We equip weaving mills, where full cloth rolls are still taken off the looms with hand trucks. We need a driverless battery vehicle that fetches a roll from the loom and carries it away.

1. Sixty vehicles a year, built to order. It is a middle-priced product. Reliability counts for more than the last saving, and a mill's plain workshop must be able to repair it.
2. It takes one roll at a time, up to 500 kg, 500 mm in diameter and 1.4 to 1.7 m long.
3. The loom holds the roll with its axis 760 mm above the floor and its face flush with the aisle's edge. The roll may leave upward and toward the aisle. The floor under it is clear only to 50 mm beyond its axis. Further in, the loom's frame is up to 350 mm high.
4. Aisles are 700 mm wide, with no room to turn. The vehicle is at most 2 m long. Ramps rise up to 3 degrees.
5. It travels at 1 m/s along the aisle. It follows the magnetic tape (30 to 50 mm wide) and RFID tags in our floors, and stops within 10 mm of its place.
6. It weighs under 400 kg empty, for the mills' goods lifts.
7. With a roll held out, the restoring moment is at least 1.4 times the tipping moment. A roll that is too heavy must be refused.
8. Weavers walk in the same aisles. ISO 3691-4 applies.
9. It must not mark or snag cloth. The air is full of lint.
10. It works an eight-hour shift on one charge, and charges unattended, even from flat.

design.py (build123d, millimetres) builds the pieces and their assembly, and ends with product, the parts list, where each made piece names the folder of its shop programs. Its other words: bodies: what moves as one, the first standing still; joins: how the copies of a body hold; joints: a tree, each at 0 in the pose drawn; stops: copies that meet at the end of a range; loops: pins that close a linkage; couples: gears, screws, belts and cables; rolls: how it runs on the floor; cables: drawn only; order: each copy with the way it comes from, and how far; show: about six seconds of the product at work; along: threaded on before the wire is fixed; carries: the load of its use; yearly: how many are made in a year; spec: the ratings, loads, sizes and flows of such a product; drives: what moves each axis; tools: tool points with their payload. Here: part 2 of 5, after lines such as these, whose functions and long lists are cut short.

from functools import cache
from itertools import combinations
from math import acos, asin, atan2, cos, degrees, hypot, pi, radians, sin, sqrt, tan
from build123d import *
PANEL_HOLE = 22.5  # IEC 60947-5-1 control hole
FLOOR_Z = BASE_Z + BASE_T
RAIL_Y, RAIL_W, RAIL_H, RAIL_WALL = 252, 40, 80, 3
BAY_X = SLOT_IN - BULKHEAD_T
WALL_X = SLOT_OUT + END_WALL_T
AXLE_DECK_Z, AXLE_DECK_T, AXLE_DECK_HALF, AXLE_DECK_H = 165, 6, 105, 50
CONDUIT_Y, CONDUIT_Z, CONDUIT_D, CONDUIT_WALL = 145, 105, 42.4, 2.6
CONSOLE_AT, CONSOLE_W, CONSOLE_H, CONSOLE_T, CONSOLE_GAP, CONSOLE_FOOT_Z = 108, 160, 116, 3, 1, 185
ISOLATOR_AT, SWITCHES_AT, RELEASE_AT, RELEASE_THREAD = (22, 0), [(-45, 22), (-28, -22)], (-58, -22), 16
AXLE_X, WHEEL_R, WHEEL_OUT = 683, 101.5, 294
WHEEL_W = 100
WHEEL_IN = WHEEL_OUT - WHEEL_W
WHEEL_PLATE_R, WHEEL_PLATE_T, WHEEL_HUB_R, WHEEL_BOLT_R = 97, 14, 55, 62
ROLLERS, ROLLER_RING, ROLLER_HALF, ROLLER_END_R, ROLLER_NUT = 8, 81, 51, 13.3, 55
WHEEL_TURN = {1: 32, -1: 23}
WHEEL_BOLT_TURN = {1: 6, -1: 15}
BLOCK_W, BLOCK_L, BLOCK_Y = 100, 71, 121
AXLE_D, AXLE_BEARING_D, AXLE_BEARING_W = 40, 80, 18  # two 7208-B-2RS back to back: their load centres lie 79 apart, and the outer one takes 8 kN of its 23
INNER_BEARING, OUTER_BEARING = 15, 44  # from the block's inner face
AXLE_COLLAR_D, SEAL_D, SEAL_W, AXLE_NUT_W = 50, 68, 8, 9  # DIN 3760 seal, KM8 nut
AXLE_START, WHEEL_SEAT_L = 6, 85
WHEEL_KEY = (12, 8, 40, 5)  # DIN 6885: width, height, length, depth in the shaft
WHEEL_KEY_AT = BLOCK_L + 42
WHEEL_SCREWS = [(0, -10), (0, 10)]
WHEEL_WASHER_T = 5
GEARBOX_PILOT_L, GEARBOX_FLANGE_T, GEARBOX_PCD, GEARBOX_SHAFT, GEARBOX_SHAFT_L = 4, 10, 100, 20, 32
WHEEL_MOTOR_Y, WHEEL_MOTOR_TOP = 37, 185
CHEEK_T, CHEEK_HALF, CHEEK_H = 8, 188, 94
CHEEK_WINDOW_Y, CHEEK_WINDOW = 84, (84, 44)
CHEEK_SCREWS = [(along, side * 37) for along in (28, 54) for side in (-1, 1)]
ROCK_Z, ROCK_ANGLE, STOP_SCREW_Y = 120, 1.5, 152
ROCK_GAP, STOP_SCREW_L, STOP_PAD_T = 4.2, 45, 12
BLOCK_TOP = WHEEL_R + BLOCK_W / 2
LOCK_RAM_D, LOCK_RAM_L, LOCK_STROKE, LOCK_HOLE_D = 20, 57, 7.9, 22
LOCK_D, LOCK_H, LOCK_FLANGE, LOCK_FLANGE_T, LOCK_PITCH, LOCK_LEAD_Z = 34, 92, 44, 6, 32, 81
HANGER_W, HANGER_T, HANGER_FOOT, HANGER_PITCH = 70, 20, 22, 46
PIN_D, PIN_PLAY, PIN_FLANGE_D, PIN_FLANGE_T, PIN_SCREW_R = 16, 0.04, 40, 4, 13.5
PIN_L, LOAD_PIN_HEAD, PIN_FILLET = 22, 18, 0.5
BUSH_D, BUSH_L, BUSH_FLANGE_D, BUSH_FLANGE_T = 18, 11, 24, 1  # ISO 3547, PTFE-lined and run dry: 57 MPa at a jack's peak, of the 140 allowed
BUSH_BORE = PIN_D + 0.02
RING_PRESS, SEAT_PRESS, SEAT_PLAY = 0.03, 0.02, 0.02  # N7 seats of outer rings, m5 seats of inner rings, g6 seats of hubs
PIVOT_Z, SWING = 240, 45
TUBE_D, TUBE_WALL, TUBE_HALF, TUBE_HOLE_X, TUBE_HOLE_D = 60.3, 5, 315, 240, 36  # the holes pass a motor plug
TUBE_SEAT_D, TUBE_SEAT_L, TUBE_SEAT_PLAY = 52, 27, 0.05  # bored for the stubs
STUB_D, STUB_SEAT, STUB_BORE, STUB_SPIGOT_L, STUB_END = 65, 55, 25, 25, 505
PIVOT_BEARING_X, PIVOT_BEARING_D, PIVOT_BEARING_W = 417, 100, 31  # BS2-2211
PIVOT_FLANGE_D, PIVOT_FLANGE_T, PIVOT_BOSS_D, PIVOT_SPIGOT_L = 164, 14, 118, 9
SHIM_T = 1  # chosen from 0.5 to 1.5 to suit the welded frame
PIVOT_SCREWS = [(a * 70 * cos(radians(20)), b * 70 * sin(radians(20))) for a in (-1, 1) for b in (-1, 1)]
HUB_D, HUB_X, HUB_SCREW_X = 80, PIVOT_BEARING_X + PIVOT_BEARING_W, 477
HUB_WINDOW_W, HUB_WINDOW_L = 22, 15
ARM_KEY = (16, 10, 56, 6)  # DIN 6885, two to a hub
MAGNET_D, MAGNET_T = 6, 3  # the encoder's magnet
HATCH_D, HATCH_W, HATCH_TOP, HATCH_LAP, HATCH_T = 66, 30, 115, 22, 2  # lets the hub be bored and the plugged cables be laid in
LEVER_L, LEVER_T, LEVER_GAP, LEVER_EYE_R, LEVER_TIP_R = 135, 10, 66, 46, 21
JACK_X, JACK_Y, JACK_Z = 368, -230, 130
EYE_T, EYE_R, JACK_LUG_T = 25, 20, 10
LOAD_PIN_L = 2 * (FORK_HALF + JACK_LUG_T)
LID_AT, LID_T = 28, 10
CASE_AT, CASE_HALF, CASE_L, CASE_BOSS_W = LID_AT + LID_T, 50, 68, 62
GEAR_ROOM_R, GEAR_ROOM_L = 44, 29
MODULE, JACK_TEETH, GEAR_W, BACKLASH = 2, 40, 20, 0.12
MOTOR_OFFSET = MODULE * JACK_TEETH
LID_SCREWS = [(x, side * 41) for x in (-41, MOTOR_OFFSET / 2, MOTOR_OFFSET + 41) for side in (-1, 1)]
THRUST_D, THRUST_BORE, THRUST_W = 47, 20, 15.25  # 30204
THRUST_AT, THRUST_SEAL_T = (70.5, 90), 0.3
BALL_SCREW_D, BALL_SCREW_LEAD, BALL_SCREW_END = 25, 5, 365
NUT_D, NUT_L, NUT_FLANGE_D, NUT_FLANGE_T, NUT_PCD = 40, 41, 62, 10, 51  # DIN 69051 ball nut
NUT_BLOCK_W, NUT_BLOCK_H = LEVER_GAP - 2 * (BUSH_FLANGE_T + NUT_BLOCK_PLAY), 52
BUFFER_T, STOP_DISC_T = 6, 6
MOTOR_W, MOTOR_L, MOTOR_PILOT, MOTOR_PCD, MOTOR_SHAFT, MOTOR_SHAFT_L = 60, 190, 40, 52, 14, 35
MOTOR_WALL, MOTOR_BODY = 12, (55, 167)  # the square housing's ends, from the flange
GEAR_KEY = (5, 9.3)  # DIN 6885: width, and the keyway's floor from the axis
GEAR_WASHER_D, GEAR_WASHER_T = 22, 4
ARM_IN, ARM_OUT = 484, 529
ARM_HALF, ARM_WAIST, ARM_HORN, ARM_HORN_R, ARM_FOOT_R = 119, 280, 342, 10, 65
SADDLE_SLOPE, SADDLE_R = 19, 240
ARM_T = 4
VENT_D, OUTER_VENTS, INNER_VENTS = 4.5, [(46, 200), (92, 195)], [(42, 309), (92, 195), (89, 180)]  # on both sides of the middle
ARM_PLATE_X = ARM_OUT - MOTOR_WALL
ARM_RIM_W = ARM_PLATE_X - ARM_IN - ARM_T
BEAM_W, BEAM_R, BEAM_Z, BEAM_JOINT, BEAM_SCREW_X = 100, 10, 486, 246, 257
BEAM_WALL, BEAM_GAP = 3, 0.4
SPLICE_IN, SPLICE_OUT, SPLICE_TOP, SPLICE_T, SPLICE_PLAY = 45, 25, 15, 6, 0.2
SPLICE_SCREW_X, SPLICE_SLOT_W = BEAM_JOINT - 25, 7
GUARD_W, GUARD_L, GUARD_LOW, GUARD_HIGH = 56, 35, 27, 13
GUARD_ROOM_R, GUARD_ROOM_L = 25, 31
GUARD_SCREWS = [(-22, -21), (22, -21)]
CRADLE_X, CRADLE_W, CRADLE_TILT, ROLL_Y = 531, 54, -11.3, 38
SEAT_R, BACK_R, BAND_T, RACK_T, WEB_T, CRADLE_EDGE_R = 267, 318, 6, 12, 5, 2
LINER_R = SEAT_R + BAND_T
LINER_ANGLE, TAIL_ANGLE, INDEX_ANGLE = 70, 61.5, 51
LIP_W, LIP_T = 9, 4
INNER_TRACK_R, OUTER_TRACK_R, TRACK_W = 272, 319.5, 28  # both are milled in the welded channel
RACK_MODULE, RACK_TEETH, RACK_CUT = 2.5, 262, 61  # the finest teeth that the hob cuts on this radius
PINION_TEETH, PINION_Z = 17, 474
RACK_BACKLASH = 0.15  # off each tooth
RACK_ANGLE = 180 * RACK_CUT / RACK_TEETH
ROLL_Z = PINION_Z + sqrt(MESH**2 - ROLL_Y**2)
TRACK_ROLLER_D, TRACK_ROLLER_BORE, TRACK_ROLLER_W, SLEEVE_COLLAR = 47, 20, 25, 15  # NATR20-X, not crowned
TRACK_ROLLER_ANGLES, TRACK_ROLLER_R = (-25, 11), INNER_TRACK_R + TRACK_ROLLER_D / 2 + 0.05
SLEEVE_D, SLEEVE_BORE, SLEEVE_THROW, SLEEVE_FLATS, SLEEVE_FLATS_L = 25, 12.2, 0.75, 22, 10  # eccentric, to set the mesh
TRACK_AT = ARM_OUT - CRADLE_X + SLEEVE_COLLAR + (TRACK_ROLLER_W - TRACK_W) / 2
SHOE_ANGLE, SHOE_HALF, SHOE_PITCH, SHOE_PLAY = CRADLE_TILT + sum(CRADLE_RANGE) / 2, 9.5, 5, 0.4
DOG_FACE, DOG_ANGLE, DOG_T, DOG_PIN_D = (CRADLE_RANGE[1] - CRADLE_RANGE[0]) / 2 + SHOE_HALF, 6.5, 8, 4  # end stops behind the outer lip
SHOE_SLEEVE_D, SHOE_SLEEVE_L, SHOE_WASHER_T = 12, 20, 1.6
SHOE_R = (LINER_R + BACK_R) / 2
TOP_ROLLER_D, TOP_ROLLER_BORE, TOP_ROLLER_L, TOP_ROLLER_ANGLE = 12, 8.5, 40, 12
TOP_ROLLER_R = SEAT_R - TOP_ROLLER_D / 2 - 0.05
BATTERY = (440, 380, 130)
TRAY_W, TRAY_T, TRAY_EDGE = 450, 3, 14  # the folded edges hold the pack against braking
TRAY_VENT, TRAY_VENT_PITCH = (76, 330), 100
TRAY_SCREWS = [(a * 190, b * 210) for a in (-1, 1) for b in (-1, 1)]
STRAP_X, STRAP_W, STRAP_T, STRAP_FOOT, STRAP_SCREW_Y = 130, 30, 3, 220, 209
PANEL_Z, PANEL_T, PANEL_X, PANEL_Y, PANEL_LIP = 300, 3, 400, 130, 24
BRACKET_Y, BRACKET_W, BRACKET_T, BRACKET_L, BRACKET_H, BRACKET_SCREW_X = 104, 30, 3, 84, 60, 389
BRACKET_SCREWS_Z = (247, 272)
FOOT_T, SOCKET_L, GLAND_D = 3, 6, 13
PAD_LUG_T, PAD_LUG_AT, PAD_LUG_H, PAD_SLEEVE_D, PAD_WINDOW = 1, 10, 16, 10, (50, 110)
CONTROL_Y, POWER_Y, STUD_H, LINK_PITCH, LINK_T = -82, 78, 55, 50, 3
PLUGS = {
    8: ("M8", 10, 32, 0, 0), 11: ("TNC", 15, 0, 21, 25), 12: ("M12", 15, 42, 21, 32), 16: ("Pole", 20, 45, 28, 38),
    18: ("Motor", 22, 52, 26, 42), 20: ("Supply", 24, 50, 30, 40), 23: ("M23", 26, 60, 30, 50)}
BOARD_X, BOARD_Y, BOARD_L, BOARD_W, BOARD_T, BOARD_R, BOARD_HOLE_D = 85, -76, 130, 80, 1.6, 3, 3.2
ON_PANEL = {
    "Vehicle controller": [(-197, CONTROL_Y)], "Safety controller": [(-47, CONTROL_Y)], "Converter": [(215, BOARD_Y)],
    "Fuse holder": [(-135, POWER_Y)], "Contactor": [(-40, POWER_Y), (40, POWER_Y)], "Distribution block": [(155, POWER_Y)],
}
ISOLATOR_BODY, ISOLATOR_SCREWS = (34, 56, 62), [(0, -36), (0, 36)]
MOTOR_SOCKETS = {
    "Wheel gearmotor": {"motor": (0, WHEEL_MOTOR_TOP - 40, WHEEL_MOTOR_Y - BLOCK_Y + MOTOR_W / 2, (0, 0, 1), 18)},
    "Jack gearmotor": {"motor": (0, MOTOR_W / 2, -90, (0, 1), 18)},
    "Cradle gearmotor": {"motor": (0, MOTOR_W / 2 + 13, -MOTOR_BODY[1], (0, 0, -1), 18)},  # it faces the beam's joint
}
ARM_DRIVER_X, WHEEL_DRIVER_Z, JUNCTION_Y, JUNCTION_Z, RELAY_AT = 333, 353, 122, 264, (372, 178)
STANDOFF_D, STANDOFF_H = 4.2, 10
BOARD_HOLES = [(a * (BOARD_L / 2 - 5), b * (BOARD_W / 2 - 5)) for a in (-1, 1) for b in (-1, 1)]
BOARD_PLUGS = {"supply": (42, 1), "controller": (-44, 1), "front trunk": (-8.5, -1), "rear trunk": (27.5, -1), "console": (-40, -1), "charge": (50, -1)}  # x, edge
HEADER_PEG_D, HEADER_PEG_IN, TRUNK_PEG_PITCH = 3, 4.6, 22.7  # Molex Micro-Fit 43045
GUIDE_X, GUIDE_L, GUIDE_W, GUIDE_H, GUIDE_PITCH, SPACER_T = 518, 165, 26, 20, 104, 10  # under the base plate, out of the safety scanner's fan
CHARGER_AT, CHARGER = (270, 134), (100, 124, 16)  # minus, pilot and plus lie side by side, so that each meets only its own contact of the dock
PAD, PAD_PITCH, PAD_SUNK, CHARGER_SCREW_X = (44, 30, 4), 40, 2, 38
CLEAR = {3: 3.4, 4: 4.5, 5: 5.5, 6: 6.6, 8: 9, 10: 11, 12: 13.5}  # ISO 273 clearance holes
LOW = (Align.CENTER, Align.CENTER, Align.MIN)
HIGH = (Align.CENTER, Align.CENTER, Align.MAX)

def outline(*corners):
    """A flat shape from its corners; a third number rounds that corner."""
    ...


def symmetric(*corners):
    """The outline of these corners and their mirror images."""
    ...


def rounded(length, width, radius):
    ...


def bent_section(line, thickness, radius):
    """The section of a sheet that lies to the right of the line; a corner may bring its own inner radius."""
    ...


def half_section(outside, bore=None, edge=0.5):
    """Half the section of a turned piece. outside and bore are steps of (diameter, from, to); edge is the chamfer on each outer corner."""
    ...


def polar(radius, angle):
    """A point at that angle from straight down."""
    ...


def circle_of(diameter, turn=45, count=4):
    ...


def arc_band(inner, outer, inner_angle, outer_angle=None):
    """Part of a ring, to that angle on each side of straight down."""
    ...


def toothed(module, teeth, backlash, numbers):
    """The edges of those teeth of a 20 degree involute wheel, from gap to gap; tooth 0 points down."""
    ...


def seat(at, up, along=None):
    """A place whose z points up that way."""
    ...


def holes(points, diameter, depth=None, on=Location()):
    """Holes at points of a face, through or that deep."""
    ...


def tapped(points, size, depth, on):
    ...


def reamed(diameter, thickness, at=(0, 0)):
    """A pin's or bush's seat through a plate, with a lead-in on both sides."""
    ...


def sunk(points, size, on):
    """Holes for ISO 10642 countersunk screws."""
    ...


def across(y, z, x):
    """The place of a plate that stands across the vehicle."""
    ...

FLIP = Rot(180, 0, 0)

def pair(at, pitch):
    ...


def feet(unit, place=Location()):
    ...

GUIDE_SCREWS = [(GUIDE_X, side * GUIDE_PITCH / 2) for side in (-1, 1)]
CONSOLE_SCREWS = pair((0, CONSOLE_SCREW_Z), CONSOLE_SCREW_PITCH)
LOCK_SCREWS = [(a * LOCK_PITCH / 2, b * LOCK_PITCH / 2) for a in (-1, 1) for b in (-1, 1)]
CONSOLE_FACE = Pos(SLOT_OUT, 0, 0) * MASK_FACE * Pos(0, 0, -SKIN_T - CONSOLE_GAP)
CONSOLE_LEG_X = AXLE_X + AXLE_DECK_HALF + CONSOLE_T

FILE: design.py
def make_console():
    """Stands on the rear axle deck, so that its cables stay in place when the housing comes off."""
    top, front, inward = ((CONSOLE_FACE * Pos(0, *at)).position for at in ((CONSOLE_H / 2, 0), (-CONSOLE_H / 2, 0), (-CONSOLE_H / 2, -1)))
    knee = front + (inward - front) * ((CONSOLE_LEG_X - front.X) / (inward.X - front.X))
    line = [*[(corner.X, corner.Z) for corner in (top, front, knee)], (CONSOLE_LEG_X, CONSOLE_FOOT_Z)]
    isolator = CONSOLE_FACE * Pos(*ISOLATOR_AT)
    with BuildPart() as console:
        extrude(Plane.XZ * bent_section(line, CONSOLE_T, CONSOLE_T), CONSOLE_W / 2, both=True)
        extrude(isolator * rounded(ISOLATOR_BODY[0] + 2 * SOCKET_L + 1, ISOLATOR_BODY[1] + 3, 2), -CONSOLE_T, mode=Mode.SUBTRACT)
        holes(ISOLATOR_SCREWS, 4, 2 * CONSOLE_T, isolator)
        holes(SWITCHES_AT, PANEL_HOLE, 2 * CONSOLE_T, CONSOLE_FACE)
        holes([RELEASE_AT], RELEASE_THREAD + 0.3, 2 * CONSOLE_T, CONSOLE_FACE)
        holes(CONSOLE_SCREWS, CLEAR[6], 2 * CONSOLE_T, across(0, 0, CONSOLE_LEG_X))
    return console.part


def make_conduit():
    with BuildPart() as conduit:
        Cylinder(CONDUIT_D / 2, WALL_X - BAY_X, align=LOW)
        holes([(0, 0)], CONDUIT_D - 2 * CONDUIT_WALL)
    return conduit.part


PIN_SCREWS = [(0, -PIN_SCREW_R), (0, PIN_SCREW_R)]


def make_jack_lug():
    rail, floor = -RAIL_Y - JACK_Y, FLOOR_Z - JACK_Z
    with BuildPart() as lug:
        extrude(outline((rail, floor + 10), (rail + 10, floor), (EYE_R - 3, floor), (EYE_R, 22, 14), (rail, 22)), JACK_LUG_T)
        reamed(PIN_D, JACK_LUG_T)
        holes(PIN_SCREWS, 4)
    return lug.part


# Axle bridges and wheel drives


def make_bridge_cheek():
    with BuildPart() as cheek:
        with BuildSketch():
            RectangleRounded(2 * CHEEK_HALF, CHEEK_H, 4)
            with Locations(*pair((0, 0), 2 * CHEEK_WINDOW_Y)):
                RectangleRounded(*CHEEK_WINDOW, 15, mode=Mode.SUBTRACT)
        extrude(amount=CHEEK_T)
        holes([(side * (BLOCK_Y + along), z) for side in (-1, 1) for along, z in CHEEK_SCREWS], CLEAR[8])
        reamed(PIN_D, CHEEK_T, (0, ROCK_Z - WHEEL_R))
        holes(PIN_SCREWS, 4, on=Pos(0, ROCK_Z - WHEEL_R) * Rot(0, 0, 90))
    return cheek.part


AXLE_COLLAR_AT, SPACER_L = OUTER_BEARING + AXLE_BEARING_W, OUTER_BEARING - INNER_BEARING - AXLE_BEARING_W


def make_bearing_block():
    """The gearbox's pilot clamps both bearings and their distance rings against the shoulder; the seal sits beyond it."""
    with BuildPart() as block:
        Box(BLOCK_W, BLOCK_W, BLOCK_L, align=LOW)
        holes([(0, 0)], SEAL_D)
        holes([(0, 0)], AXLE_BEARING_D, AXLE_COLLAR_AT, FLIP)
        chamfer(block.edges().filter_by(GeomType.CIRCLE).filter_by(lambda edge: edge.center().Z in (0, BLOCK_L)), 0.5)
        tapped(circle_of(GEARBOX_PCD), 6, 17, FLIP)
        for side in (-1, 1):
            tapped(CHEEK_SCREWS, 8, 19, seat((side * BLOCK_W / 2, 0, 0), (side, 0, 0), (0, 0, 1)))
    return block.part


def make_hanger():
    """Carries one pin of a bridge under the axle deck."""
    top = AXLE_DECK_Z - ROCK_Z
    with BuildPart() as hanger:
        extrude(symmetric((HANGER_FOOT, -HANGER_FOOT, 12), (HANGER_W / 2, top - 28, 10), (HANGER_W / 2, top)), HANGER_T)
        holes([(0, 0)], BUSH_D)
        chamfer(hanger.edges().filter_by(GeomType.CIRCLE).filter_by(lambda edge: edge.is_closed), 0.5)
        tapped(pair((0, 0), HANGER_PITCH), 8, 16, seat((0, top, HANGER_T / 2), (0, 1, 0), (1, 0, 0)))
    return hanger.part


def flanged_pin(length):
    with BuildPart() as pin:
        revolve(half_section([(PIN_D - PIN_PLAY, -length, 0), (PIN_FLANGE_D, 0, PIN_FLANGE_T)]), Axis.Z)
        fillet(pin.edges().filter_by(GeomType.CIRCLE).filter_by_position(Axis.Z, 0, 0).sort_by(SortBy.RADIUS)[0], PIN_FILLET)
        sunk(PIN_SCREWS, 4, Pos(0, 0, PIN_FLANGE_T))
    return pin.part


def make_trunnion_pin():
    return flanged_pin(PIN_L)


AXLE_SEAT_AT = WHEEL_IN - BLOCK_Y
AXLE_END = AXLE_SEAT_AT + WHEEL_SEAT_L
AXLE_THREAD_END = INNER_BEARING + 3
AXLE_STEPS = [
    (AXLE_D, AXLE_START, AXLE_THREAD_END), (AXLE_D + SEAT_PRESS, AXLE_THREAD_END, AXLE_COLLAR_AT),
    (AXLE_COLLAR_D, AXLE_COLLAR_AT, AXLE_SEAT_AT), (AXLE_D - SEAT_PLAY, AXLE_SEAT_AT, AXLE_END)]  # wheel seat: 40 g6
AXLE_SOCKET_L, AXLE_KEYWAY = 36, (6, 12.8, 28)  # keyway to DIN 6885: width, floor from the axis, length


def make_axle():
    """The inner end has an M40 x 1.5 thread and a keyed socket for the gearbox's shaft."""
    width, _, length, depth = WHEEL_KEY
    with BuildPart() as axle:
        revolve(half_section(AXLE_STEPS, [(GEARBOX_SHAFT + 0.02, AXLE_START, AXLE_START + AXLE_SOCKET_L), (0, AXLE_START + AXLE_SOCKET_L, AXLE_END)], 1), Axis.Z)
        with Locations((0, 0, AXLE_START)):
            Box(AXLE_KEYWAY[1], AXLE_KEYWAY[0], AXLE_KEYWAY[2], align=(Align.MIN, Align.CENTER, Align.MIN), mode=Mode.SUBTRACT)
        with BuildSketch(Plane((AXLE_D / 2, 0, WHEEL_KEY_AT), x_dir=(0, 0, 1), z_dir=(1, 0, 0))):
            SlotOverall(length, width)
        extrude(amount=-depth, mode=Mode.SUBTRACT)
        tapped(WHEEL_SCREWS, 8, 21, Pos(0, 0, AXLE_END))
    return axle.part


def make_axle_spacer():
    with BuildPart() as spacer:
        revolve(half_section([(AXLE_COLLAR_D, 0, SPACER_L)], [(AXLE_D + 0.2, 0, SPACER_L)]), Axis.Z)
    return spacer.part


def make_distance_ring():
    with BuildPart() as ring:
        revolve(half_section([(AXLE_BEARING_D - 0.2, 0, SPACER_L)], [(SEAL_D + 2, 0, SPACER_L)]), Axis.Z)
    return ring.part


def make_wheel_washer():
    with BuildPart() as washer:
        Cylinder(26, WHEEL_WASHER_T, align=LOW)
        holes(WHEEL_SCREWS, CLEAR[8])
    return washer.part


# Torque shaft


def make_torque_tube():
    raw = TUBE_HALF - TUBE_SEAT_L
    with BuildPart() as tube:
        revolve(half_section([(TUBE_D, -TUBE_HALF, TUBE_HALF)], [(TUBE_SEAT_D, -TUBE_HALF, -raw), (TUBE_D - 2 * TUBE_WALL, -raw, raw), (TUBE_SEAT_D, raw, TUBE_HALF)]), Axis.Z)
        for side in (-1, 1):  # cable ways
            holes([(0, 0)], TUBE_HOLE_D, TUBE_D / 2, across(0, side * TUBE_HOLE_X, 0) * Rot(0, 90 - 90 * side, 0) * Pos(0, 0, TUBE_D / 2))
    return tube.part


STUB_START = TUBE_HALF - STUB_SPIGOT_L
STUB_STEPS = [
    (TUBE_SEAT_D - TUBE_SEAT_PLAY, STUB_START, TUBE_HALF), (STUB_D, TUBE_HALF, PIVOT_BEARING_X),
    (STUB_SEAT + SEAT_PRESS, PIVOT_BEARING_X, HUB_X), (STUB_SEAT - SEAT_PLAY, HUB_X, STUB_END)]
STUB_MOUTH = 7


def make_pivot_stub():
    """Hollow for the arm's cables; the keyways run out at the end. Keyways and seats of both stubs are finished in line on the welded shaft."""
    width, _, length, depth = ARM_KEY
    with BuildPart() as stub:
        revolve(half_section(STUB_STEPS, [(STUB_BORE, STUB_START, STUB_END)], 1), Axis.Z)
        with Locations((0, 0, STUB_END)):
            Cone(STUB_BORE / 2, STUB_BORE / 2 + STUB_MOUTH, STUB_MOUTH, align=HIGH, mode=Mode.SUBTRACT)
        for side in (-1, 1):
            with BuildSketch(Plane((side * STUB_SEAT / 2, 0, STUB_END), x_dir=(0, 0, 1), z_dir=(side, 0, 0))):
                SlotOverall(2 * length, width)
            extrude(amount=-depth, mode=Mode.SUBTRACT)
    return stub.part


def make_lever():
    with BuildPart() as lever:
        with BuildSketch():
            with BuildLine():
                lean = degrees(asin((LEVER_EYE_R - LEVER_TIP_R) / LEVER_L))
                eye = CenterArc((0, 0), LEVER_EYE_R, -lean, 180 + 2 * lean)
                tip = CenterArc((0, -LEVER_L), LEVER_TIP_R, 180 + lean, 180 - 2 * lean)
                Line(eye @ 1, tip @ 0)
                Line(tip @ 1, eye @ 0)
            make_face()
        extrude(amount=LEVER_T)
        holes([(0, 0)], STUB_D + 0.4)
        reamed(PIN_D, LEVER_T, (0, -LEVER_L))
        holes(PIN_SCREWS, 4, on=Pos(0, -LEVER_L))
    return lever.part


def make_pivot_housing():
    """Origin: the face that bears on the shim. The spigot lies in the bulkhead's slot."""
    start, shoulder = (x + SHIM_T - BAY_X for x in (PIVOT_BEARING_X - 3, HUB_X))
    with BuildPart() as housing:
        revolve(half_section(
            [(PIVOT_BOSS_D, start, -PIVOT_FLANGE_T), (PIVOT_FLANGE_D, -PIVOT_FLANGE_T, 0), (PIVOT_BEARING_D, 0, PIVOT_SPIGOT_L)],
            [(PIVOT_BEARING_D - RING_PRESS, start, shoulder), (HUB_D + 8, shoulder, PIVOT_SPIGOT_L)], 1), Axis.Z)
        holes(PIVOT_SCREWS, CLEAR[10])
    return housing.part


def make_pivot_shim():
    """Open below, so that it drops in behind the housing's flange."""
    with BuildPart() as shim:
        with BuildSketch():
            Circle(PIVOT_FLANGE_D / 2)
            with Locations((0, -PIVOT_FLANGE_D / 2)):
                SlotCenterToCenter(PIVOT_FLANGE_D, PIVOT_BEARING_D + 1, rotation=90, mode=Mode.SUBTRACT)
            with Locations((0, -40)):
                Rectangle(PIVOT_FLANGE_D, PIVOT_FLANGE_D, align=(Align.CENTER, Align.MAX), mode=Mode.SUBTRACT)
        extrude(amount=SHIM_T)
        holes(PIVOT_SCREWS, CLEAR[10])
    return shim.part


# Screw jacks


def gear(module, teeth, backlash):
    with BuildPart() as wheel:
        with BuildSketch():
            make_face(toothed(module, teeth, backlash, range(teeth)))
        extrude(amount=GEAR_W)
        holes([(0, 0)], MOTOR_SHAFT + 0.02)
        Box(GEAR_KEY[1], GEAR_KEY[0], GEAR_W, align=(Align.MIN, Align.CENTER, Align.MIN), mode=Mode.SUBTRACT)
    return wheel.part


def make_jack_gear():
    return gear(MODULE, JACK_TEETH, BACKLASH)


def make_pinion():
    return gear(RACK_MODULE, PINION_TEETH, RACK_BACKLASH)


def end_disc(diameter, thickness):
    with BuildPart() as disc:
        revolve(half_section([(diameter, 0, thickness)]), Axis.Z)
        sunk([(0, 0)], 5, Pos(0, 0, thickness))
    return disc.part


def make_gear_washer():
    return end_disc(GEAR_WASHER_D, GEAR_WASHER_T)


def make_stop_disc():
    """Keeps the nut on the screw in handling; in use the other jack's buffer ends the swing first."""
    return end_disc(NUT_D - 4, STOP_DISC_T)


def case_outline():
    return Pos(MOTOR_OFFSET / 2, 0) * rounded(MOTOR_OFFSET + 2 * CASE_HALF, 2 * CASE_HALF, 8)


def gear_room():
    with BuildSketch() as room:
        with Locations((0, 0), (MOTOR_OFFSET, 0)):
            Circle(GEAR_ROOM_R)
    return room.sketch


CASE_BODY_L = GEAR_ROOM_L + MOTOR_WALL
THRUST_SEATS = (THRUST_AT[0] + THRUST_W - CASE_AT, THRUST_AT[1] - CASE_AT)
THRUST_SEAT_D, THRUST_SHOULDER_D = THRUST_D - RING_PRESS, 40
CASE_NIPPLE = seat((0, CASE_HALF, GEAR_ROOM_L / 2), (0, 1, 0))


def make_gear_case():
    """Origin: the screw's axis on the lid's face."""
    with BuildPart() as case:
        extrude(case_outline(), CASE_BODY_L)
        with Locations((0, 0, CASE_BODY_L)):
            Cylinder(CASE_BOSS_W / 2, CASE_L - CASE_BODY_L, align=LOW)
        extrude(gear_room(), GEAR_ROOM_L, mode=Mode.SUBTRACT)
        holes([(0, 0)], THRUST_SHOULDER_D)
        holes([(0, 0)], THRUST_SEAT_D, THRUST_SEATS[0], FLIP)
        holes([(0, 0, CASE_L)], THRUST_SEAT_D, CASE_L - THRUST_SEATS[1])
        holes([(MOTOR_OFFSET, 0)], MOTOR_PILOT + 0.04)
        mouths = case.edges().filter_by(GeomType.CIRCLE).filter_by(lambda edge: edge.is_closed and edge.radius < CASE_BOSS_W / 2 - 1)
        chamfer(mouths.filter_by(lambda edge: edge.center().Z in (GEAR_ROOM_L, CASE_BODY_L, CASE_L)), 0.5)
        sunk(circle_of(MOTOR_PCD), 5, Pos(MOTOR_OFFSET, 0, GEAR_ROOM_L) * FLIP)
        tapped(LID_SCREWS, 8, 22, FLIP)
        holes([(0, 0)], 6, CASE_HALF / 2, CASE_NIPPLE)
    return case.part


def make_gear_lid():
    with BuildPart() as lid:
        extrude(case_outline(), LID_T)
        holes(LID_SCREWS, CLEAR[8])
    return lid.part


def make_jack_eye():
    with BuildPart() as eye:
        extrude(outline((LID_AT, -EYE_R - 8), (LID_AT, EYE_R + 8), (-EYE_R + 1, EYE_R - 3, 14), (-EYE_R + 1, -EYE_R + 3, 14)), EYE_T)
        reamed(BUSH_D, EYE_T)
    return eye.part

def make_nut_block():
    """Holds the ball nut between the levers; origin on the trunnion axis."""
    with BuildPart() as block:
        Box(NUT_BLOCK_W, NUT_BLOCK_H, NUT_L)
        holes([(0, 0)], NUT_D + 0.04)
        holes([(0, 0)], BUSH_D, on=across(0, 0, 0))
        chamfer(block.edges().filter_by(GeomType.CIRCLE).filter_by(lambda edge: edge.is_closed), 0.5)
        tapped(circle_of(NUT_PCD), 6, 17, Pos(0, 0, NUT_L / 2))
    return block.part


def make_jack_buffer():
    with BuildPart() as buffer:
        Cylinder(CASE_BOSS_W / 2 - 1, BUFFER_T, align=LOW)
        holes([(0, 0)], BALL_SCREW_D + 6)
    return buffer.part


# Arms and beam


SADDLE_LOW = ARM_HORN - ARM_HALF * tan(radians(SADDLE_SLOPE))
SADDLE_Z = PIVOT_Z + SADDLE_LOW + SADDLE_R * (1 / cos(radians(SADDLE_SLOPE)) - 1)
ARM_TAPER = atan2(ARM_HALF, ARM_WAIST) - asin(ARM_FOOT_R / hypot(ARM_HALF, ARM_WAIST))
ARM_APEX = -ARM_FOOT_R / sin(ARM_TAPER)


def arm_outline():
    return symmetric((0, ARM_APEX, ARM_FOOT_R), (ARM_HALF, ARM_WAIST), (ARM_HALF, ARM_HORN, ARM_HORN_R), (0, SADDLE_LOW, SADDLE_R))


def round_roll(radius, angle):
    """A point (y, z) about the roll axis."""
    y, z = polar(radius, angle)
    return ROLL_Y + y, ROLL_Z + z


TRACK_ROLLERS = [round_roll(TRACK_ROLLER_R, angle) for angle in TRACK_ROLLER_ANGLES]
SLEEVE_TURNS = [angle - 90 for angle in TRACK_ROLLER_ANGLES]  # the middle of their setting
ROLLER_SCREWS = [tuple(Vector(at) + Vector(polar(SLEEVE_THROW, turn)))[:2] for at, turn in zip(TRACK_ROLLERS, SLEEVE_TURNS)]
SHOE_SCREWS = [round_roll(SHOE_R, SHOE_ANGLE + side * SHOE_PITCH) for side in (-1, 1)]
TOP_ROLLER = round_roll(TOP_ROLLER_R, TOP_ROLLER_ANGLE)


HATCH_SCREWS = [*pair((0, 0), HUB_D + 16), (0, HATCH_TOP + HATCH_LAP / 2)]


def hatch_outline(lap=0):
    with BuildSketch() as hatch:
        Circle(HATCH_D / 2 + lap)
        SlotCenterPoint((0, (HATCH_TOP - HATCH_W / 2) / 2), (0, 0), HATCH_W + 2 * lap)
    return hatch.sketch


@cache
def make_rear_arm_plate():
    """The outer plate, which carries the cradle's rollers and drive."""
    floor, motor = Pos(0, -PIVOT_Z), Pos(0, PINION_Z - PIVOT_Z, MOTOR_WALL)
    with BuildPart() as plate:
        extrude(arm_outline(), MOTOR_WALL)
        holes([(0, 0)], MOTOR_PILOT + 0.3, on=motor)
        sunk(circle_of(MOTOR_PCD, 0), 5, motor)
        holes(GUARD_SCREWS, 4, on=motor)
        holes(ROLLER_SCREWS, 12, on=floor)
        holes(SHOE_SCREWS, 8, on=floor)
        holes([TOP_ROLLER], 5, on=floor)
        holes([(side * y, z) for side in (-1, 1) for y, z in OUTER_VENTS], VENT_D)
        extrude(hatch_outline(), MOTOR_WALL, mode=Mode.SUBTRACT)
        holes(HATCH_SCREWS, 3)
    return plate.part


def make_front_arm_plate():
    with BuildPart() as plate:
        add(mirror(make_rear_arm_plate(), Plane.YZ, mode=Mode.PRIVATE))
    return plate.part


MAGNET_SEAT = MAGNET_D + 0.1


def make_hatch_cover():
    """Closes the arm, and holds the encoder's magnet clear of the steel and 2.5 from the encoder."""
    with BuildPart() as cover:
        extrude(hatch_outline(HATCH_LAP), HATCH_T)
        holes([(0, 0)], MAGNET_SEAT)
        sunk(HATCH_SCREWS, 3, Pos(0, 0, HATCH_T))
    return cover.part


def make_arm_inner_plate():
    with BuildPart() as plate:
        extrude(arm_outline(), ARM_T)
        holes([(0, 0)], HUB_D + 0.4)
        holes([(side * y, z) for side in (-1, 1) for y, z in INNER_VENTS], VENT_D)
        with BuildSketch():  # opens into the beam
            with Locations((0, BEAM_Z - PIVOT_Z)):
                RectangleRounded(BEAM_W - 3 * BEAM_WALL, BEAM_W - 3 * BEAM_WALL, 5)
        extrude(amount=ARM_T, mode=Mode.SUBTRACT)
    return plate.part


def make_arm_rim():
    with BuildPart() as rim:
        extrude(bent_section([(ARM_HALF, ARM_WAIST), (0, ARM_APEX), (-ARM_HALF, ARM_WAIST)], ARM_T, ARM_FOOT_R - ARM_T), ARM_RIM_W)
    return rim.part


def make_arm_saddle():
    line = [(-ARM_HALF, ARM_WAIST + 1), (-ARM_HALF, ARM_HORN), (0, SADDLE_LOW, SADDLE_R), (ARM_HALF, ARM_HORN), (ARM_HALF, ARM_WAIST + 1)]
    with BuildPart() as saddle:
        extrude(bent_section(line, ARM_T, ARM_HORN_R - ARM_T), ARM_RIM_W)
        holes([(0, 0)], 12, on=seat((0, SADDLE_Z - PIVOT_Z, ARM_RIM_W / 2), (0, 1, 0)))  # M12 x 1 for the roll sensor
    return saddle.part


HUB_L, HUB_BORE = ARM_PLATE_X - HUB_X, STUB_SEAT + SEAT_PLAY
HUB_STEPS = [(STUB_D + 1, 0, 3), (HUB_D, 3, HUB_L)]
HUB_KEYWAY = STUB_SEAT / 2 + ARM_KEY[1] - ARM_KEY[3] + 0.3


def make_arm_hub():
    with BuildPart() as hub:
        revolve(half_section(HUB_STEPS, [(HUB_BORE, 0, HUB_L)], 1), Axis.Z)
        Box(2 * HUB_KEYWAY, ARM_KEY[0], HUB_L, align=LOW, mode=Mode.SUBTRACT)
        with Locations((0, 0, HUB_L)):  # the cables rise into the arm here
            Box(HUB_D, HUB_WINDOW_W, HUB_WINDOW_L, align=(Align.MAX, Align.CENTER, Align.MAX), mode=Mode.SUBTRACT)
        holes([(0, 0)], 8, on=across(0, HUB_SCREW_X - HUB_X, 0))
    return hub.part


def beam_tube(length):
    with BuildPart() as tube:
        with BuildSketch():
            RectangleRounded(BEAM_W, BEAM_W, BEAM_R)
            RectangleRounded(BEAM_W - 2 * BEAM_WALL, BEAM_W - 2 * BEAM_WALL, BEAM_R - BEAM_WALL, mode=Mode.SUBTRACT)
        extrude(amount=length)
    return tube.part


BEAM_HALF = BEAM_JOINT - BEAM_GAP
SPLICE_SLOTS = [[BEAM_HALF + side * x for x in (SPLICE_SCREW_X, SPLICE_SCREW_X - SPLICE_OUT - 2)] for side in (-1, 1)]


def make_beam_middle():
    """Each splice slides back along a slot underneath; the middle then lifts out and frees the cradle motors."""
    with BuildPart() as middle:
        add(beam_tube(2 * BEAM_HALF))
        with BuildSketch(Plane((0, -BEAM_W / 2, 0), x_dir=(0, 0, 1), z_dir=(0, 1, 0))):
            for start, end in SPLICE_SLOTS:
                SlotCenterPoint(((start + end) / 2, 0), (end, 0), SPLICE_SLOT_W)
        extrude(amount=BEAM_WALL, mode=Mode.SUBTRACT)
    return middle.part


def make_beam_end():
    with BuildPart() as end:
        add(beam_tube(ARM_IN - BEAM_JOINT))
        holes([(0, 0)], CLEAR[6], on=across(0, BEAM_SCREW_X - BEAM_JOINT, 0))
    return end.part


def make_beam_splice():
    """A channel inside the beam; origin at the joint."""
    floor, side = BEAM_WALL - BEAM_W / 2, BEAM_W / 2 - BEAM_WALL - SPLICE_PLAY
    line = [(side, SPLICE_TOP), (side, floor), (-side, floor), (-side, SPLICE_TOP)]
    with BuildPart() as splice:
        extrude(Pos(0, 0, -SPLICE_IN) * bent_section(line, SPLICE_T, SPLICE_T), SPLICE_IN + SPLICE_OUT, dir=(0, 0, 1))
        holes([(0, 0)], 6, on=across(0, BEAM_SCREW_X - BEAM_JOINT, 0))
        holes([(0, 0)], 6, on=seat((0, 0, SPLICE_SCREW_X - BEAM_JOINT), (0, 1, 0)))
    return splice.part


def guard_room():
    with BuildSketch() as room:
        with Locations((0, GUARD_ROOM_R)):
            SlotCenterToCenter(2 * GUARD_ROOM_R, 2 * GUARD_ROOM_R, rotation=90)
    return room.sketch


GUARD_COUNTERBORE = (8, 4.4)


def make_pinion_guard():
    with BuildPart() as guard:
        extrude(symmetric((GUARD_W / 2, -GUARD_LOW, 2), (GUARD_W / 2, GUARD_HIGH)), GUARD_L)
        extrude(guard_room(), GUARD_ROOM_L, mode=Mode.SUBTRACT)
        with Locations(*[(x, y, GUARD_L) for x, y in GUARD_SCREWS]):
            CounterBoreHole(CLEAR[4] / 2, GUARD_COUNTERBORE[0] / 2, GUARD_COUNTERBORE[1])
    return guard.part


# Cradles: a lipped channel, TIG welded on a radius jig; tracks and teeth are cut last. Origin: the roll axis, on the face of the lips
# They turn only empty and stand braked under a roll, so no load rolls along the tracks: a roller stands on its track with 3.1 kN and 460 MPa at most


def end_angle(radius):
    """The channel's ends are cut on a slant."""
    return LINER_ANGLE + (TAIL_ANGLE - LINER_ANGLE) * (radius - LINER_R) / (BACK_R - LINER_R)


def flat_band(inner, outer, thickness):
    with BuildPart() as band:
        extrude(arc_band(inner, outer, end_angle(inner), end_angle(outer)), thickness)
    return band.part


def make_cradle_web():
    return flat_band(LINER_R, BACK_R, WEB_T)


def make_inner_lip():
    return flat_band(LINER_R, LINER_R + LIP_W, LIP_T)


def make_outer_lip():
    with BuildPart() as lip:
        add(flat_band(BACK_R - LIP_W, BACK_R, LIP_T))
        holes([polar(BACK_R - LIP_W / 2, side * INDEX_ANGLE) for side in (-1, 1)], DOG_PIN_D)
    return lip.part


def cut_track(inner, outer):
    extrude(Pos(0, 0, TRACK_AT) * arc_band(inner, outer, 90), TRACK_W, mode=Mode.SUBTRACT)


def rims(band, radius):
    return band.edges().filter_by(GeomType.CIRCLE).filter_by(lambda edge: abs(edge.radius - radius) < 0.01)


LINER_HALF = LINER_ANGLE / 2


def make_cradle_liner():
    """Two of these are butt welded and polished flush, since a whole liner is too deep for the vise in which its edges are rounded."""
    with BuildPart() as liner:
        extrude(arc_band(SEAT_R, LINER_R, LINER_HALF), CRADLE_W)
        cut_track(INNER_TRACK_R, BACK_R)
        fillet(rims(liner, SEAT_R), CRADLE_EDGE_R)
    return liner.part


DOG_PIN = polar(BACK_R - LIP_W / 2, INDEX_ANGLE)


def make_cradle_stop():
    """Meets the guide shoe while the pinion is still in mesh; it is pinned in after the cradle is on."""
    with BuildPart() as dog:
        extrude(Rot(0, 0, DOG_FACE + DOG_ANGLE / 2) * arc_band(BACK_R - LIP_W, BACK_R, DOG_ANGLE / 2), DOG_T)
        holes([DOG_PIN], DOG_PIN_D)
    return dog.part


TAIL_HALF = (TAIL_ANGLE - RACK_ANGLE) / 2


def make_cradle_tail():
    with BuildPart() as tail:
        extrude(arc_band(BACK_R, BACK_R + BAND_T, TAIL_HALF), CRADLE_W)
        cut_track(LINER_R, OUTER_TRACK_R)
        fillet(rims(tail, BACK_R + BAND_T), CRADLE_EDGE_R)
    return tail.part


def make_cradle_rack():
    root = RACK_MODULE * (RACK_TEETH / 2 - 1.25)
    with BuildPart() as rack:
        with BuildSketch():
            with BuildLine() as back:
                inside = ThreePointArc(polar(BACK_R, -RACK_ANGLE), polar(BACK_R, 0), polar(BACK_R, RACK_ANGLE))
                Line(inside @ 0, polar(root, -RACK_ANGLE))
                Line(inside @ 1, polar(root, RACK_ANGLE))
            make_face([*back.edges(), *toothed(RACK_MODULE, RACK_TEETH, RACK_BACKLASH, range(-(RACK_CUT // 2), RACK_CUT // 2 + 1))])
        extrude(amount=CRADLE_W)
        cut_track(LINER_R, OUTER_TRACK_R)
    return rack.part


SHOE_NECK_L = CRADLE_X - ARM_OUT + LIP_T + SHOE_PLAY
SHOE_L = CRADLE_X - ARM_OUT + CRADLE_W - WEB_T - SHOE_PLAY
SHOE_HOLES = [polar(SHOE_R, side * SHOE_PITCH) for side in (-1, 1)]
SHOE_COUNTERBORE = (17, SHOE_L - SHOE_SLEEVE_L)


def shoe_sections():
    return arc_band(LINER_R + LIP_W + 1.5, BACK_R - LIP_W - 1.5, SHOE_HALF), arc_band(LINER_R + 1.5, BACK_R - 1.5, SHOE_HALF)


def make_guide_shoe():
    """Its head runs between the lips and the web, and keeps the cradle on the rollers."""
    neck, head = shoe_sections()
    with BuildPart() as shoe:
        extrude(neck, SHOE_NECK_L)
        extrude(Pos(0, 0, SHOE_NECK_L) * head, SHOE_L - SHOE_NECK_L)
        with Locations(*[(x, y, SHOE_L) for x, y in SHOE_HOLES]):
            CounterBoreHole(SHOE_SLEEVE_D / 2 + 0.05, SHOE_COUNTERBORE[0] / 2, SHOE_COUNTERBORE[1])
    return shoe.part


SLEEVE_L = SLEEVE_COLLAR + TRACK_ROLLER_W - 0.2
SLEEVE_STEPS = [(SLEEVE_D, 0, SLEEVE_COLLAR), (TRACK_ROLLER_BORE - 0.02, SLEEVE_COLLAR, SLEEVE_L)]


def make_roller_sleeve():
    """Its bore is off centre. It is turned by its flats until a gauge on both rollers meets the pinion's shaft, and its screw then clamps it."""
    with BuildPart() as sleeve:
        revolve(half_section(SLEEVE_STEPS), Axis.Z)
        with Locations(*pair((0, 0), SLEEVE_FLATS + SLEEVE_D)):
            Box(SLEEVE_D, SLEEVE_D, SLEEVE_FLATS_L, align=LOW, mode=Mode.SUBTRACT)
        holes([polar(SLEEVE_THROW, 0)], SLEEVE_BORE)
    return sleeve.part


def make_top_roller():
    """Lies on the liner and keeps cloth out of the nip. It floats on its screw, which so bears none of the cradle's load."""
    with BuildPart() as roller:
        revolve(half_section([(TOP_ROLLER_D, 0, TOP_ROLLER_L - 0.4)], [(TOP_ROLLER_BORE, 0, TOP_ROLLER_L - 0.4)]), Axis.Z)
    return roller.part


# Battery and electrics


STRAP_SCREWS = [(0, -STRAP_SCREW_Y), (0, STRAP_SCREW_Y)]


def make_battery_tray():
    """Origin: its top."""
    end = BATTERY[0] / 2 + 0.5
    with BuildPart() as tray:
        extrude(Plane.XZ * bent_section([(-end, TRAY_EDGE), (-end, 0), (end, 0), (end, TRAY_EDGE)], TRAY_T, TRAY_T), TRAY_W / 2, both=True)
        with BuildSketch(), GridLocations(TRAY_VENT_PITCH, 0, 4, 1):
            RectangleRounded(*TRAY_VENT, 20)
        extrude(amount=-TRAY_T, mode=Mode.SUBTRACT)
        holes(TRAY_SCREWS, CLEAR[6])
        for side in (-1, 1):
            holes(STRAP_SCREWS, 6, on=Pos(side * STRAP_X, 0))
    return tray.part


def make_battery_strap():
    side, top = BATTERY[1] / 2 + 0.5, BATTERY[2]
    line = [(STRAP_FOOT, 0), (side, 0), (side, top), (-side, top), (-side, 0), (-STRAP_FOOT, 0)]
    with BuildPart() as strap:
        extrude(Plane.YZ * bent_section(line, STRAP_T, STRAP_T), STRAP_W / 2, both=True)
        holes(STRAP_SCREWS, CLEAR[6])
    return strap.part


def make_panel_bracket():
    """Origin: its top, at the bulkhead."""
    with BuildPart() as bracket:
        extrude(Plane.XZ * bent_section([(-BRACKET_L, 0), (0, 0), (0, -BRACKET_H)], BRACKET_T, BRACKET_T), BRACKET_W / 2, both=True)
        holes([(BRACKET_SCREW_X - BAY_X, 0)], 6)
        holes([(0, z - PANEL_Z + PANEL_T) for z in BRACKET_SCREWS_Z], CLEAR[5], on=across(0, 0, 0))
    return bracket.part


PANEL_SCREWS = [(a * BRACKET_SCREW_X, b * BRACKET_Y) for a in (-1, 1) for b in (-1, 1)]
PANEL_UNITS = {unit: [Pos(*at) for at in spots] for unit, spots in ON_PANEL.items()} | {"Servo driver": [Rot(0, 0, turn) * Pos(ARM_DRIVER_X, 0) for turn in (180, 0)]}
UNIT_SCREWS = [hole for unit, places in PANEL_UNITS.items() for place in places for hole in feet(unit, place)]
STANDOFFS = [(BOARD_X + x, BOARD_Y + y) for x, y in BOARD_HOLES]


def make_electrics_panel():
    """Origin: its top. It is the heat sink of the drivers on it."""
    with BuildPart() as panel:
        extrude(Plane.YZ * bent_section([(-PANEL_Y, -PANEL_LIP), (-PANEL_Y, 0), (PANEL_Y, 0), (PANEL_Y, -PANEL_LIP)], PANEL_T, PANEL_T), PANEL_X, both=True)
        holes(PANEL_SCREWS, CLEAR[6])
        holes(UNIT_SCREWS, 4)
        holes(STANDOFFS, STANDOFF_D)
    return panel.part


def make_interface_board():
    with BuildPart() as board:
        with BuildSketch():
            RectangleRounded(BOARD_L, BOARD_W, BOARD_R)
        extrude(amount=BOARD_T)
        holes(BOARD_HOLES, BOARD_HOLE_D)
        for name, (x, edge) in BOARD_PLUGS.items():
            middle = (x, edge * (BOARD_W / 2 - HEADER_PEG_IN))
            holes(pair(middle, TRUNK_PEG_PITCH) if "trunk" in name else [middle], HEADER_PEG_D)
    return board.part


def make_bus_link():
    with BuildPart() as link:
        with BuildSketch():
            SlotCenterToCenter(LINK_PITCH, 22)
        extrude(amount=LINK_T)
        holes(pair((0, 0), LINK_PITCH), CLEAR[8])
    return link.part


CHARGER_COUNTERBORE = (10, 6)
PAD_SPOTS = [(0, k * PAD_PITCH) for k in (-1, 0, 1)]


def pad_outline(play=0):
    return rounded(PAD[0] + 2 * play, PAD[1] + 2 * play, 5 + play)


def make_charging_block():
    """Origin: the face against the base plate; z points to the floor."""
    with BuildPart() as block:
        with BuildSketch():
            RectangleRounded(*CHARGER[:2], 6)
        extrude(amount=CHARGER[2])
        for x, y in PAD_SPOTS:
            extrude(Pos(x, y, CHARGER[2] - PAD_SUNK) * pad_outline(0.2), PAD_SUNK, mode=Mode.SUBTRACT)
        holes(PAD_SPOTS, PAD_SLEEVE_D + 0.2)
        with Locations(*[(x, y, CHARGER[2]) for x, y in pair((0, 0), 2 * CHARGER_SCREW_X)]):
            CounterBoreHole(CLEAR[5] / 2, CHARGER_COUNTERBORE[0] / 2, CHARGER_COUNTERBORE[1])
    return block.part


def make_charging_pad():
    with BuildPart() as pad:
        extrude(pad_outline(), PAD[2])
        sunk([(0, 0)], 5, Pos(0, 0, PAD[2]))
    return pad.part


def make_guide_spacer():
    """Keeps the magnetic sensor away from the steel."""
    with BuildPart() as spacer:
        with BuildSketch():
            RectangleRounded(GUIDE_W, GUIDE_PITCH + 16, 3)
        extrude(amount=SPACER_T)
        holes([(0, y) for _, y in GUIDE_SCREWS], 7)
    return spacer.part


# Bought parts


@cache
def make_cap_screw(size, length, low_head=None):
    """ISO 4762; with a low head, DIN 7984."""
    head, high = {3: 5.5, 4: 7, 5: 8.5, 6: 10, 8: 13, 10: 16, 12: 18}[size], low_head or size
    with BuildPart() as screw:
        Cylinder(size / 2, length, align=HIGH)
        Cylinder(head / 2, high, align=LOW)
        hex_socket(high, 8 if low_head else 0.8 * size, 0.55 * high)
    return screw.part


def hex_socket(top, flats, depth):
    extrude(Pos(0, 0, top) * hexagon(flats), -depth, mode=Mode.SUBTRACT)


def hexagon(flats):
    with BuildSketch() as shape:
        RegularPolygon(flats / 2, 6, major_radius=False)
    return shape.sketch


@cache
def make_button_screw(size, length):
    """ISO 7380."""
    head, high = {4: 7.6, 5: 9.5, 6: 10.5, 8: 14, 10: 17.5}[size], 0.55 * size
    with BuildPart() as screw:
        revolve(Plane.XZ * outline((0, -length), (size / 2, -length), (size / 2, 0), (head / 2, 0), (head / 2, 0.15 * high), (0.45 * head, 0.45 * high), (0.22 * head, high), (0, high)), Axis.Z)
        hex_socket(high, 0.6 * size, 0.6 * high)
    return screw.part


@cache
def make_sunk_screw(size, length):
    """ISO 10642."""
    with BuildPart() as screw:
        revolve(Plane.XZ * outline((0, -length), (size / 2, -length), (size / 2, -0.62 * size), (1.12 * size, 0), (0, 0)), Axis.Z)
        hex_socket(0, 0.6 * size, 0.4 * size)
    return screw.part


def make_stop_screw():
    """ISO 4017 M12."""
    with BuildPart() as screw:
        Cylinder(6, STOP_SCREW_L, align=HIGH)
        extrude(hexagon(18), 7.5)
    return screw.part


def make_set_screw():
    """ISO 4026 M8 x 8."""
    with BuildPart() as screw:
        Cylinder(4, 8, align=HIGH)
        hex_socket(0, 4, 3)
    return screw.part


def make_shoulder_screw():
    """ISO 7379, shoulder 6 x 40, M5."""
    with BuildPart() as screw:
        revolve(half_section([(5, -9.5, 0), (6, 0, TOP_ROLLER_L), (10, TOP_ROLLER_L, TOP_ROLLER_L + 4.5)]), Axis.Z)
        hex_socket(TOP_ROLLER_L + 4.5, 3, 2.5)
    return screw.part


def make_nut(size, flats, height):
    with BuildPart() as nut:
        extrude(hexagon(flats), height)
        holes([(0, 0)], size)
    return nut.part


def make_ring(bore, outside, width):
    """A bearing's ring, a seal, a washer or a standoff; without a bore, a stud or a pin."""
    with BuildPart() as ring:
        Cylinder(outside / 2, width, align=LOW)
        if bore:
            holes([(0, 0)], bore)
    return ring.part


def make_bearing_rings(bore, outside, width):
    """The inner ring, and the outer ring with the rolling elements."""
    race = bore + 0.32 * (outside - bore)
    return make_ring(bore, race, width), make_ring(race + 0.1, outside, width)


def make_lock_nut(size, outside, width):
    """DIN 981."""
    with BuildPart() as nut:
        revolve(Plane.XZ * outline((size / 2, 0), (0.42 * outside, 0), (outside / 2, 0.3 * width), (outside / 2, width), (size / 2, width)), Axis.Z)
        with PolarLocations(outside / 2, 4):
            Box(4, 5, width, align=LOW, mode=Mode.SUBTRACT)
    return nut.part


def make_key(width, height, length, _):
    """DIN 6885 A, standing on the keyway's floor."""
    with BuildPart() as key:
        with BuildSketch():
            SlotOverall(length, width)
        extrude(amount=height)
    return key.part


def make_bush():
    with BuildPart() as bush:
        revolve(half_section([(BUSH_D, -BUSH_L, 0), (BUSH_FLANGE_D, 0, BUSH_FLANGE_T)], [(BUSH_BORE, -BUSH_L, BUSH_FLANGE_T)], 0.3), Axis.Z)
    return bush.part


def make_load_pin():
    """The jack's clevis pin; its lead leaves the head."""
    with BuildPart() as pin:
        add(flanged_pin(LOAD_PIN_L))
        Cylinder(PIN_D / 2, PIN_FLANGE_T + LOAD_PIN_HEAD, align=LOW)
    return pin.part


def make_thrust_seal():
    """A sheet ring, clamped to the cone; its rim runs on the cup."""
    rim, race, bore = THRUST_D / 2 - 1, THRUST_BORE / 2 + 4, THRUST_BORE / 2
    line = [(bore, 0), (race, 0), (race + 0.5, 0.2), (rim, 0.2)]
    with BuildPart() as seal:
        revolve(Plane.XZ * outline(*line, *[(r, z + THRUST_SEAL_T) for r, z in reversed(line)]), Axis.Z)
    return seal.part


def make_grease_nipple():
    """DIN 71412 A, M6."""
    with BuildPart() as nipple:
        revolve(half_section([(6, -5.5, 0), (4.5, 0, 5), (6.5, 5, 9)], edge=0.4), Axis.Z)
        extrude(hexagon(7), 3)
    return nipple.part


LOCK_LEAD = seat((-LOCK_D / 2 - SOCKET_L, 0, LOCK_LEAD_Z), (-1, 0, 0))


def make_axle_lock():
    """Motor, planetary gear and a self-locking screw in line; origin on its flange."""
    with BuildPart() as lock:
        extrude(rounded(LOCK_FLANGE, LOCK_FLANGE, 5), LOCK_FLANGE_T)
        revolve(half_section([(LOCK_D, LOCK_FLANGE_T, LOCK_H)], edge=1), Axis.Z)
        with Locations(LOCK_LEAD):
            Cylinder(GLAND_D / 2, 2 * SOCKET_L, align=HIGH)
        holes(LOCK_SCREWS, CLEAR[6])
        holes([(0, 0)], LOCK_RAM_D + 0.1, LOCK_RAM_L + BLOCK_TOP + ROCK_GAP - AXLE_DECK_Z - AXLE_DECK_T - STOP_PAD_T, FLIP)
    return lock.part


def make_plug(thread):
    """With its coupling nut; origin on the case of the unit."""
    _, outside, length, _, _ = PLUGS[thread]
    with BuildPart() as plug:
        revolve(half_section([(outside, 0, length - 10), (outside - 3, length - 10, length)], [(thread, 0, SOCKET_L + 1), (0, SOCKET_L + 1, length)]), Axis.Z)
    return plug.part


def make_socket_cap(thread):
    with BuildPart() as cap:
        revolve(half_section([(PLUGS[thread][1], 0, SOCKET_L + 3)], [(thread, 0, SOCKET_L + 1), (0, SOCKET_L + 1, SOCKET_L + 3)]), Axis.Z)
    return cap.part


def elbow_tail(thread):
    *_, height, tail = PLUGS[thread]
    return seat((tail, 0, height), (1, 0, 0))


def make_elbow(thread):
    """An angled plug; its cable leaves along x."""
    _, outside, _, height, tail = PLUGS[thread]
    radius = outside / 2
    with BuildPart() as elbow:
        revolve(Plane.XZ * outline((thread / 2, 0), (radius, 0), (radius, height + radius, radius - 1), (0, height + radius), (0, SOCKET_L + 1), (thread / 2, SOCKET_L + 1)), Axis.Z)
        with Locations(elbow_tail(thread)):
            Cylinder(radius - 1.5, tail, align=HIGH)
    return elbow.part


def make_grommet(hole, wall, blind=False):
    """Origin: the middle of the wall."""
    with BuildPart() as grommet:
        revolve(half_section([(hole + 3, -wall / 2 - 2, -wall / 2), (hole, -wall / 2, wall / 2), (hole + 3, wall / 2, wall / 2 + 2)], [(0 if blind else hole - 4, -wall / 2 - 2, wall / 2 + 2)]), Axis.Z)
    return grommet.part


def roller_places(hand):
    return [Rot(0, 0, 360 * k / ROLLERS) * Pos(0, ROLLER_RING, 0) * Rot(0, 45 * hand, 0) for k in range(ROLLERS)]


def wheel_bolts(hand):
    return circle_of(2 * WHEEL_BOLT_R, WHEEL_BOLT_TURN[hand], ROLLERS)


def make_wheel_plate(hand):
    """A side plate, pocketed for the rollers and notched for their axle nuts; origin in the middle of the wheel."""
    with BuildPart() as plate:
        with Locations((0, 0, WHEEL_W / 2)):
            Cylinder(WHEEL_PLATE_R, WHEEL_PLATE_T, align=HIGH)
        holes([(0, 0)], 2 * WHEEL_HUB_R)
        holes(wheel_bolts(hand), 8.5)
        room = Plane.XZ * outline((0, 0), (23, 0), (20, 30), (ROLLER_END_R + 1.5, ROLLER_HALF + 0.5), (4, ROLLER_HALF + 0.5), (4, ROLLER_NUT), (7.5, ROLLER_NUT), (7.5, 90), (0, 90))
        for place in roller_places(hand):
            revolve(place * room, Axis(place), mode=Mode.SUBTRACT)
    return plate.part


HUB_FACE = WHEEL_SEAT_L + 1 - WHEEL_W / 2


def make_wheel_hub(hand):
    """With the bolts that hold the side plates."""
    half, inside = WHEEL_W / 2, WHEEL_W / 2 - WHEEL_PLATE_T
    with BuildPart() as hub:
        revolve(half_section(
            [(2 * WHEEL_HUB_R, -half, -inside), (130, -inside, 5 - inside), (90, 5 - inside, inside - 5), (130, inside - 5, inside), (2 * WHEEL_HUB_R, inside, half)],
            [(AXLE_D, -half, HUB_FACE), (60, HUB_FACE, half)], 0), Axis.Z)
        with Locations(Rot(0, 0, -WHEEL_TURN[hand])):
            Box(AXLE_D / 2 + 3.3, WHEEL_KEY[0], WHEEL_W, align=(Align.MIN, Align.CENTER, Align.CENTER), mode=Mode.SUBTRACT)
        with Locations(*[face * Pos(x, y, inside) for face in (Location(), Rot(0, 180, 0)) for x, y in wheel_bolts(hand)]):
            Cylinder(4.25, WHEEL_PLATE_T, align=LOW)
    return hub.part


def make_wheel_roller():
    with BuildPart() as roller:
        with BuildSketch(Plane.XZ):
            with BuildLine():
                tread = ThreePointArc((ROLLER_END_R, -ROLLER_HALF), (WHEEL_R - ROLLER_RING, 0), (ROLLER_END_R, ROLLER_HALF))
                Polyline(tread @ 0, (4.05, -ROLLER_HALF), (4.05, ROLLER_HALF), tread @ 1)
            make_face()
        revolve(axis=Axis.Z)
    return roller.part


def make_roller_axle():
    with BuildPart() as axle:
        revolve(half_section([(13, -ROLLER_NUT - 8, -ROLLER_NUT), (8, -ROLLER_NUT, ROLLER_NUT), (13, ROLLER_NUT, ROLLER_NUT + 8)], edge=1), Axis.Z)
    return axle.part

def make_wheel_gearmotor():
    """Right-angle planetary gearbox with its motor upright; origin on the output flange."""
    head = WHEEL_MOTOR_Y - BLOCK_Y
    with BuildPart() as unit:
        with BuildSketch():
            RectangleRounded(90, 90, 6)
        extrude(amount=-GEARBOX_FLANGE_T)
        Cylinder(AXLE_BEARING_D / 2, GEARBOX_PILOT_L, align=LOW)
        Cylinder(39, -head - MOTOR_W / 2, align=HIGH)
        with BuildSketch(Plane((0, -MOTOR_W / 2, head), x_dir=(1, 0, 0), z_dir=(0, 1, 0))):
            RectangleRounded(MOTOR_W, MOTOR_W, 6)
        extrude(amount=WHEEL_MOTOR_TOP + MOTOR_W / 2 - 22)
        with Locations(seat((0, WHEEL_MOTOR_TOP, head), (0, 1, 0))):
            Cylinder(27, 22, align=HIGH)  # encoder cover
        add(socket_bodies(MOTOR_SOCKETS["Wheel gearmotor"]))
        holes(circle_of(GEARBOX_PCD), CLEAR[6])
        holes([(0, 0, GEARBOX_PILOT_L)], GEARBOX_SHAFT + 0.1, 30)
    return unit.part


def make_wheel_gearmotor_shaft():
    with BuildPart() as shaft:
        revolve(half_section([(GEARBOX_SHAFT, GEARBOX_PILOT_L - 29.9, GEARBOX_SHAFT_L)]), Axis.Z)
        with Locations((0, 0, AXLE_START + 1)):
            Box(AXLE_KEYWAY[1] - 0.3, AXLE_KEYWAY[0], 22, align=(Align.MIN, Align.CENTER, Align.MIN))
    return shaft.part


def make_gearmotor(name, screws_turn):
    """Planetary gearbox, servo motor, brake and encoder in line; origin on the output flange."""
    _, socket_y, socket_z, _, _ = MOTOR_SOCKETS[name]["motor"]
    with BuildPart() as unit:
        Cylinder(MOTOR_PILOT / 2, 3, align=LOW)
        Cylinder(MOTOR_W / 2, MOTOR_L - 8, align=HIGH)
        with BuildSketch(Plane.XY.offset(-MOTOR_BODY[0])):
            RectangleRounded(MOTOR_W, MOTOR_W, 7)
        extrude(amount=MOTOR_BODY[0] - MOTOR_BODY[1])
        with Locations((0, 0, -MOTOR_L)):
            Cylinder(25, 8, align=LOW)
        if socket_y > MOTOR_W / 2:
            with Locations((0, socket_y - 1, socket_z)):
                Box(26, 26, 22, align=LOW)
        add(socket_bodies(MOTOR_SOCKETS[name]))
        holes(circle_of(MOTOR_PCD, screws_turn), 5, 12)
        holes([(0, 0, 3)], 17.1, 25)
    return unit.part


def make_gearmotor_shaft():
    shoulder = MOTOR_SHAFT_L - GEAR_W
    with BuildPart() as shaft:
        revolve(half_section([(17, -21.9, shoulder), (MOTOR_SHAFT, shoulder, MOTOR_SHAFT_L - 0.3)], edge=0.3), Axis.Z)
        with Locations((0, 0, shoulder + 2)):
            Box(GEAR_KEY[1] - 0.3, GEAR_KEY[0], GEAR_W - 4, align=(Align.MIN, Align.CENTER, Align.MIN))
        holes([(0, 0, MOTOR_SHAFT_L)], 5, 15)
    return shaft.part


THRUST_END = THRUST_AT[1] + THRUST_W + THRUST_SEAL_T
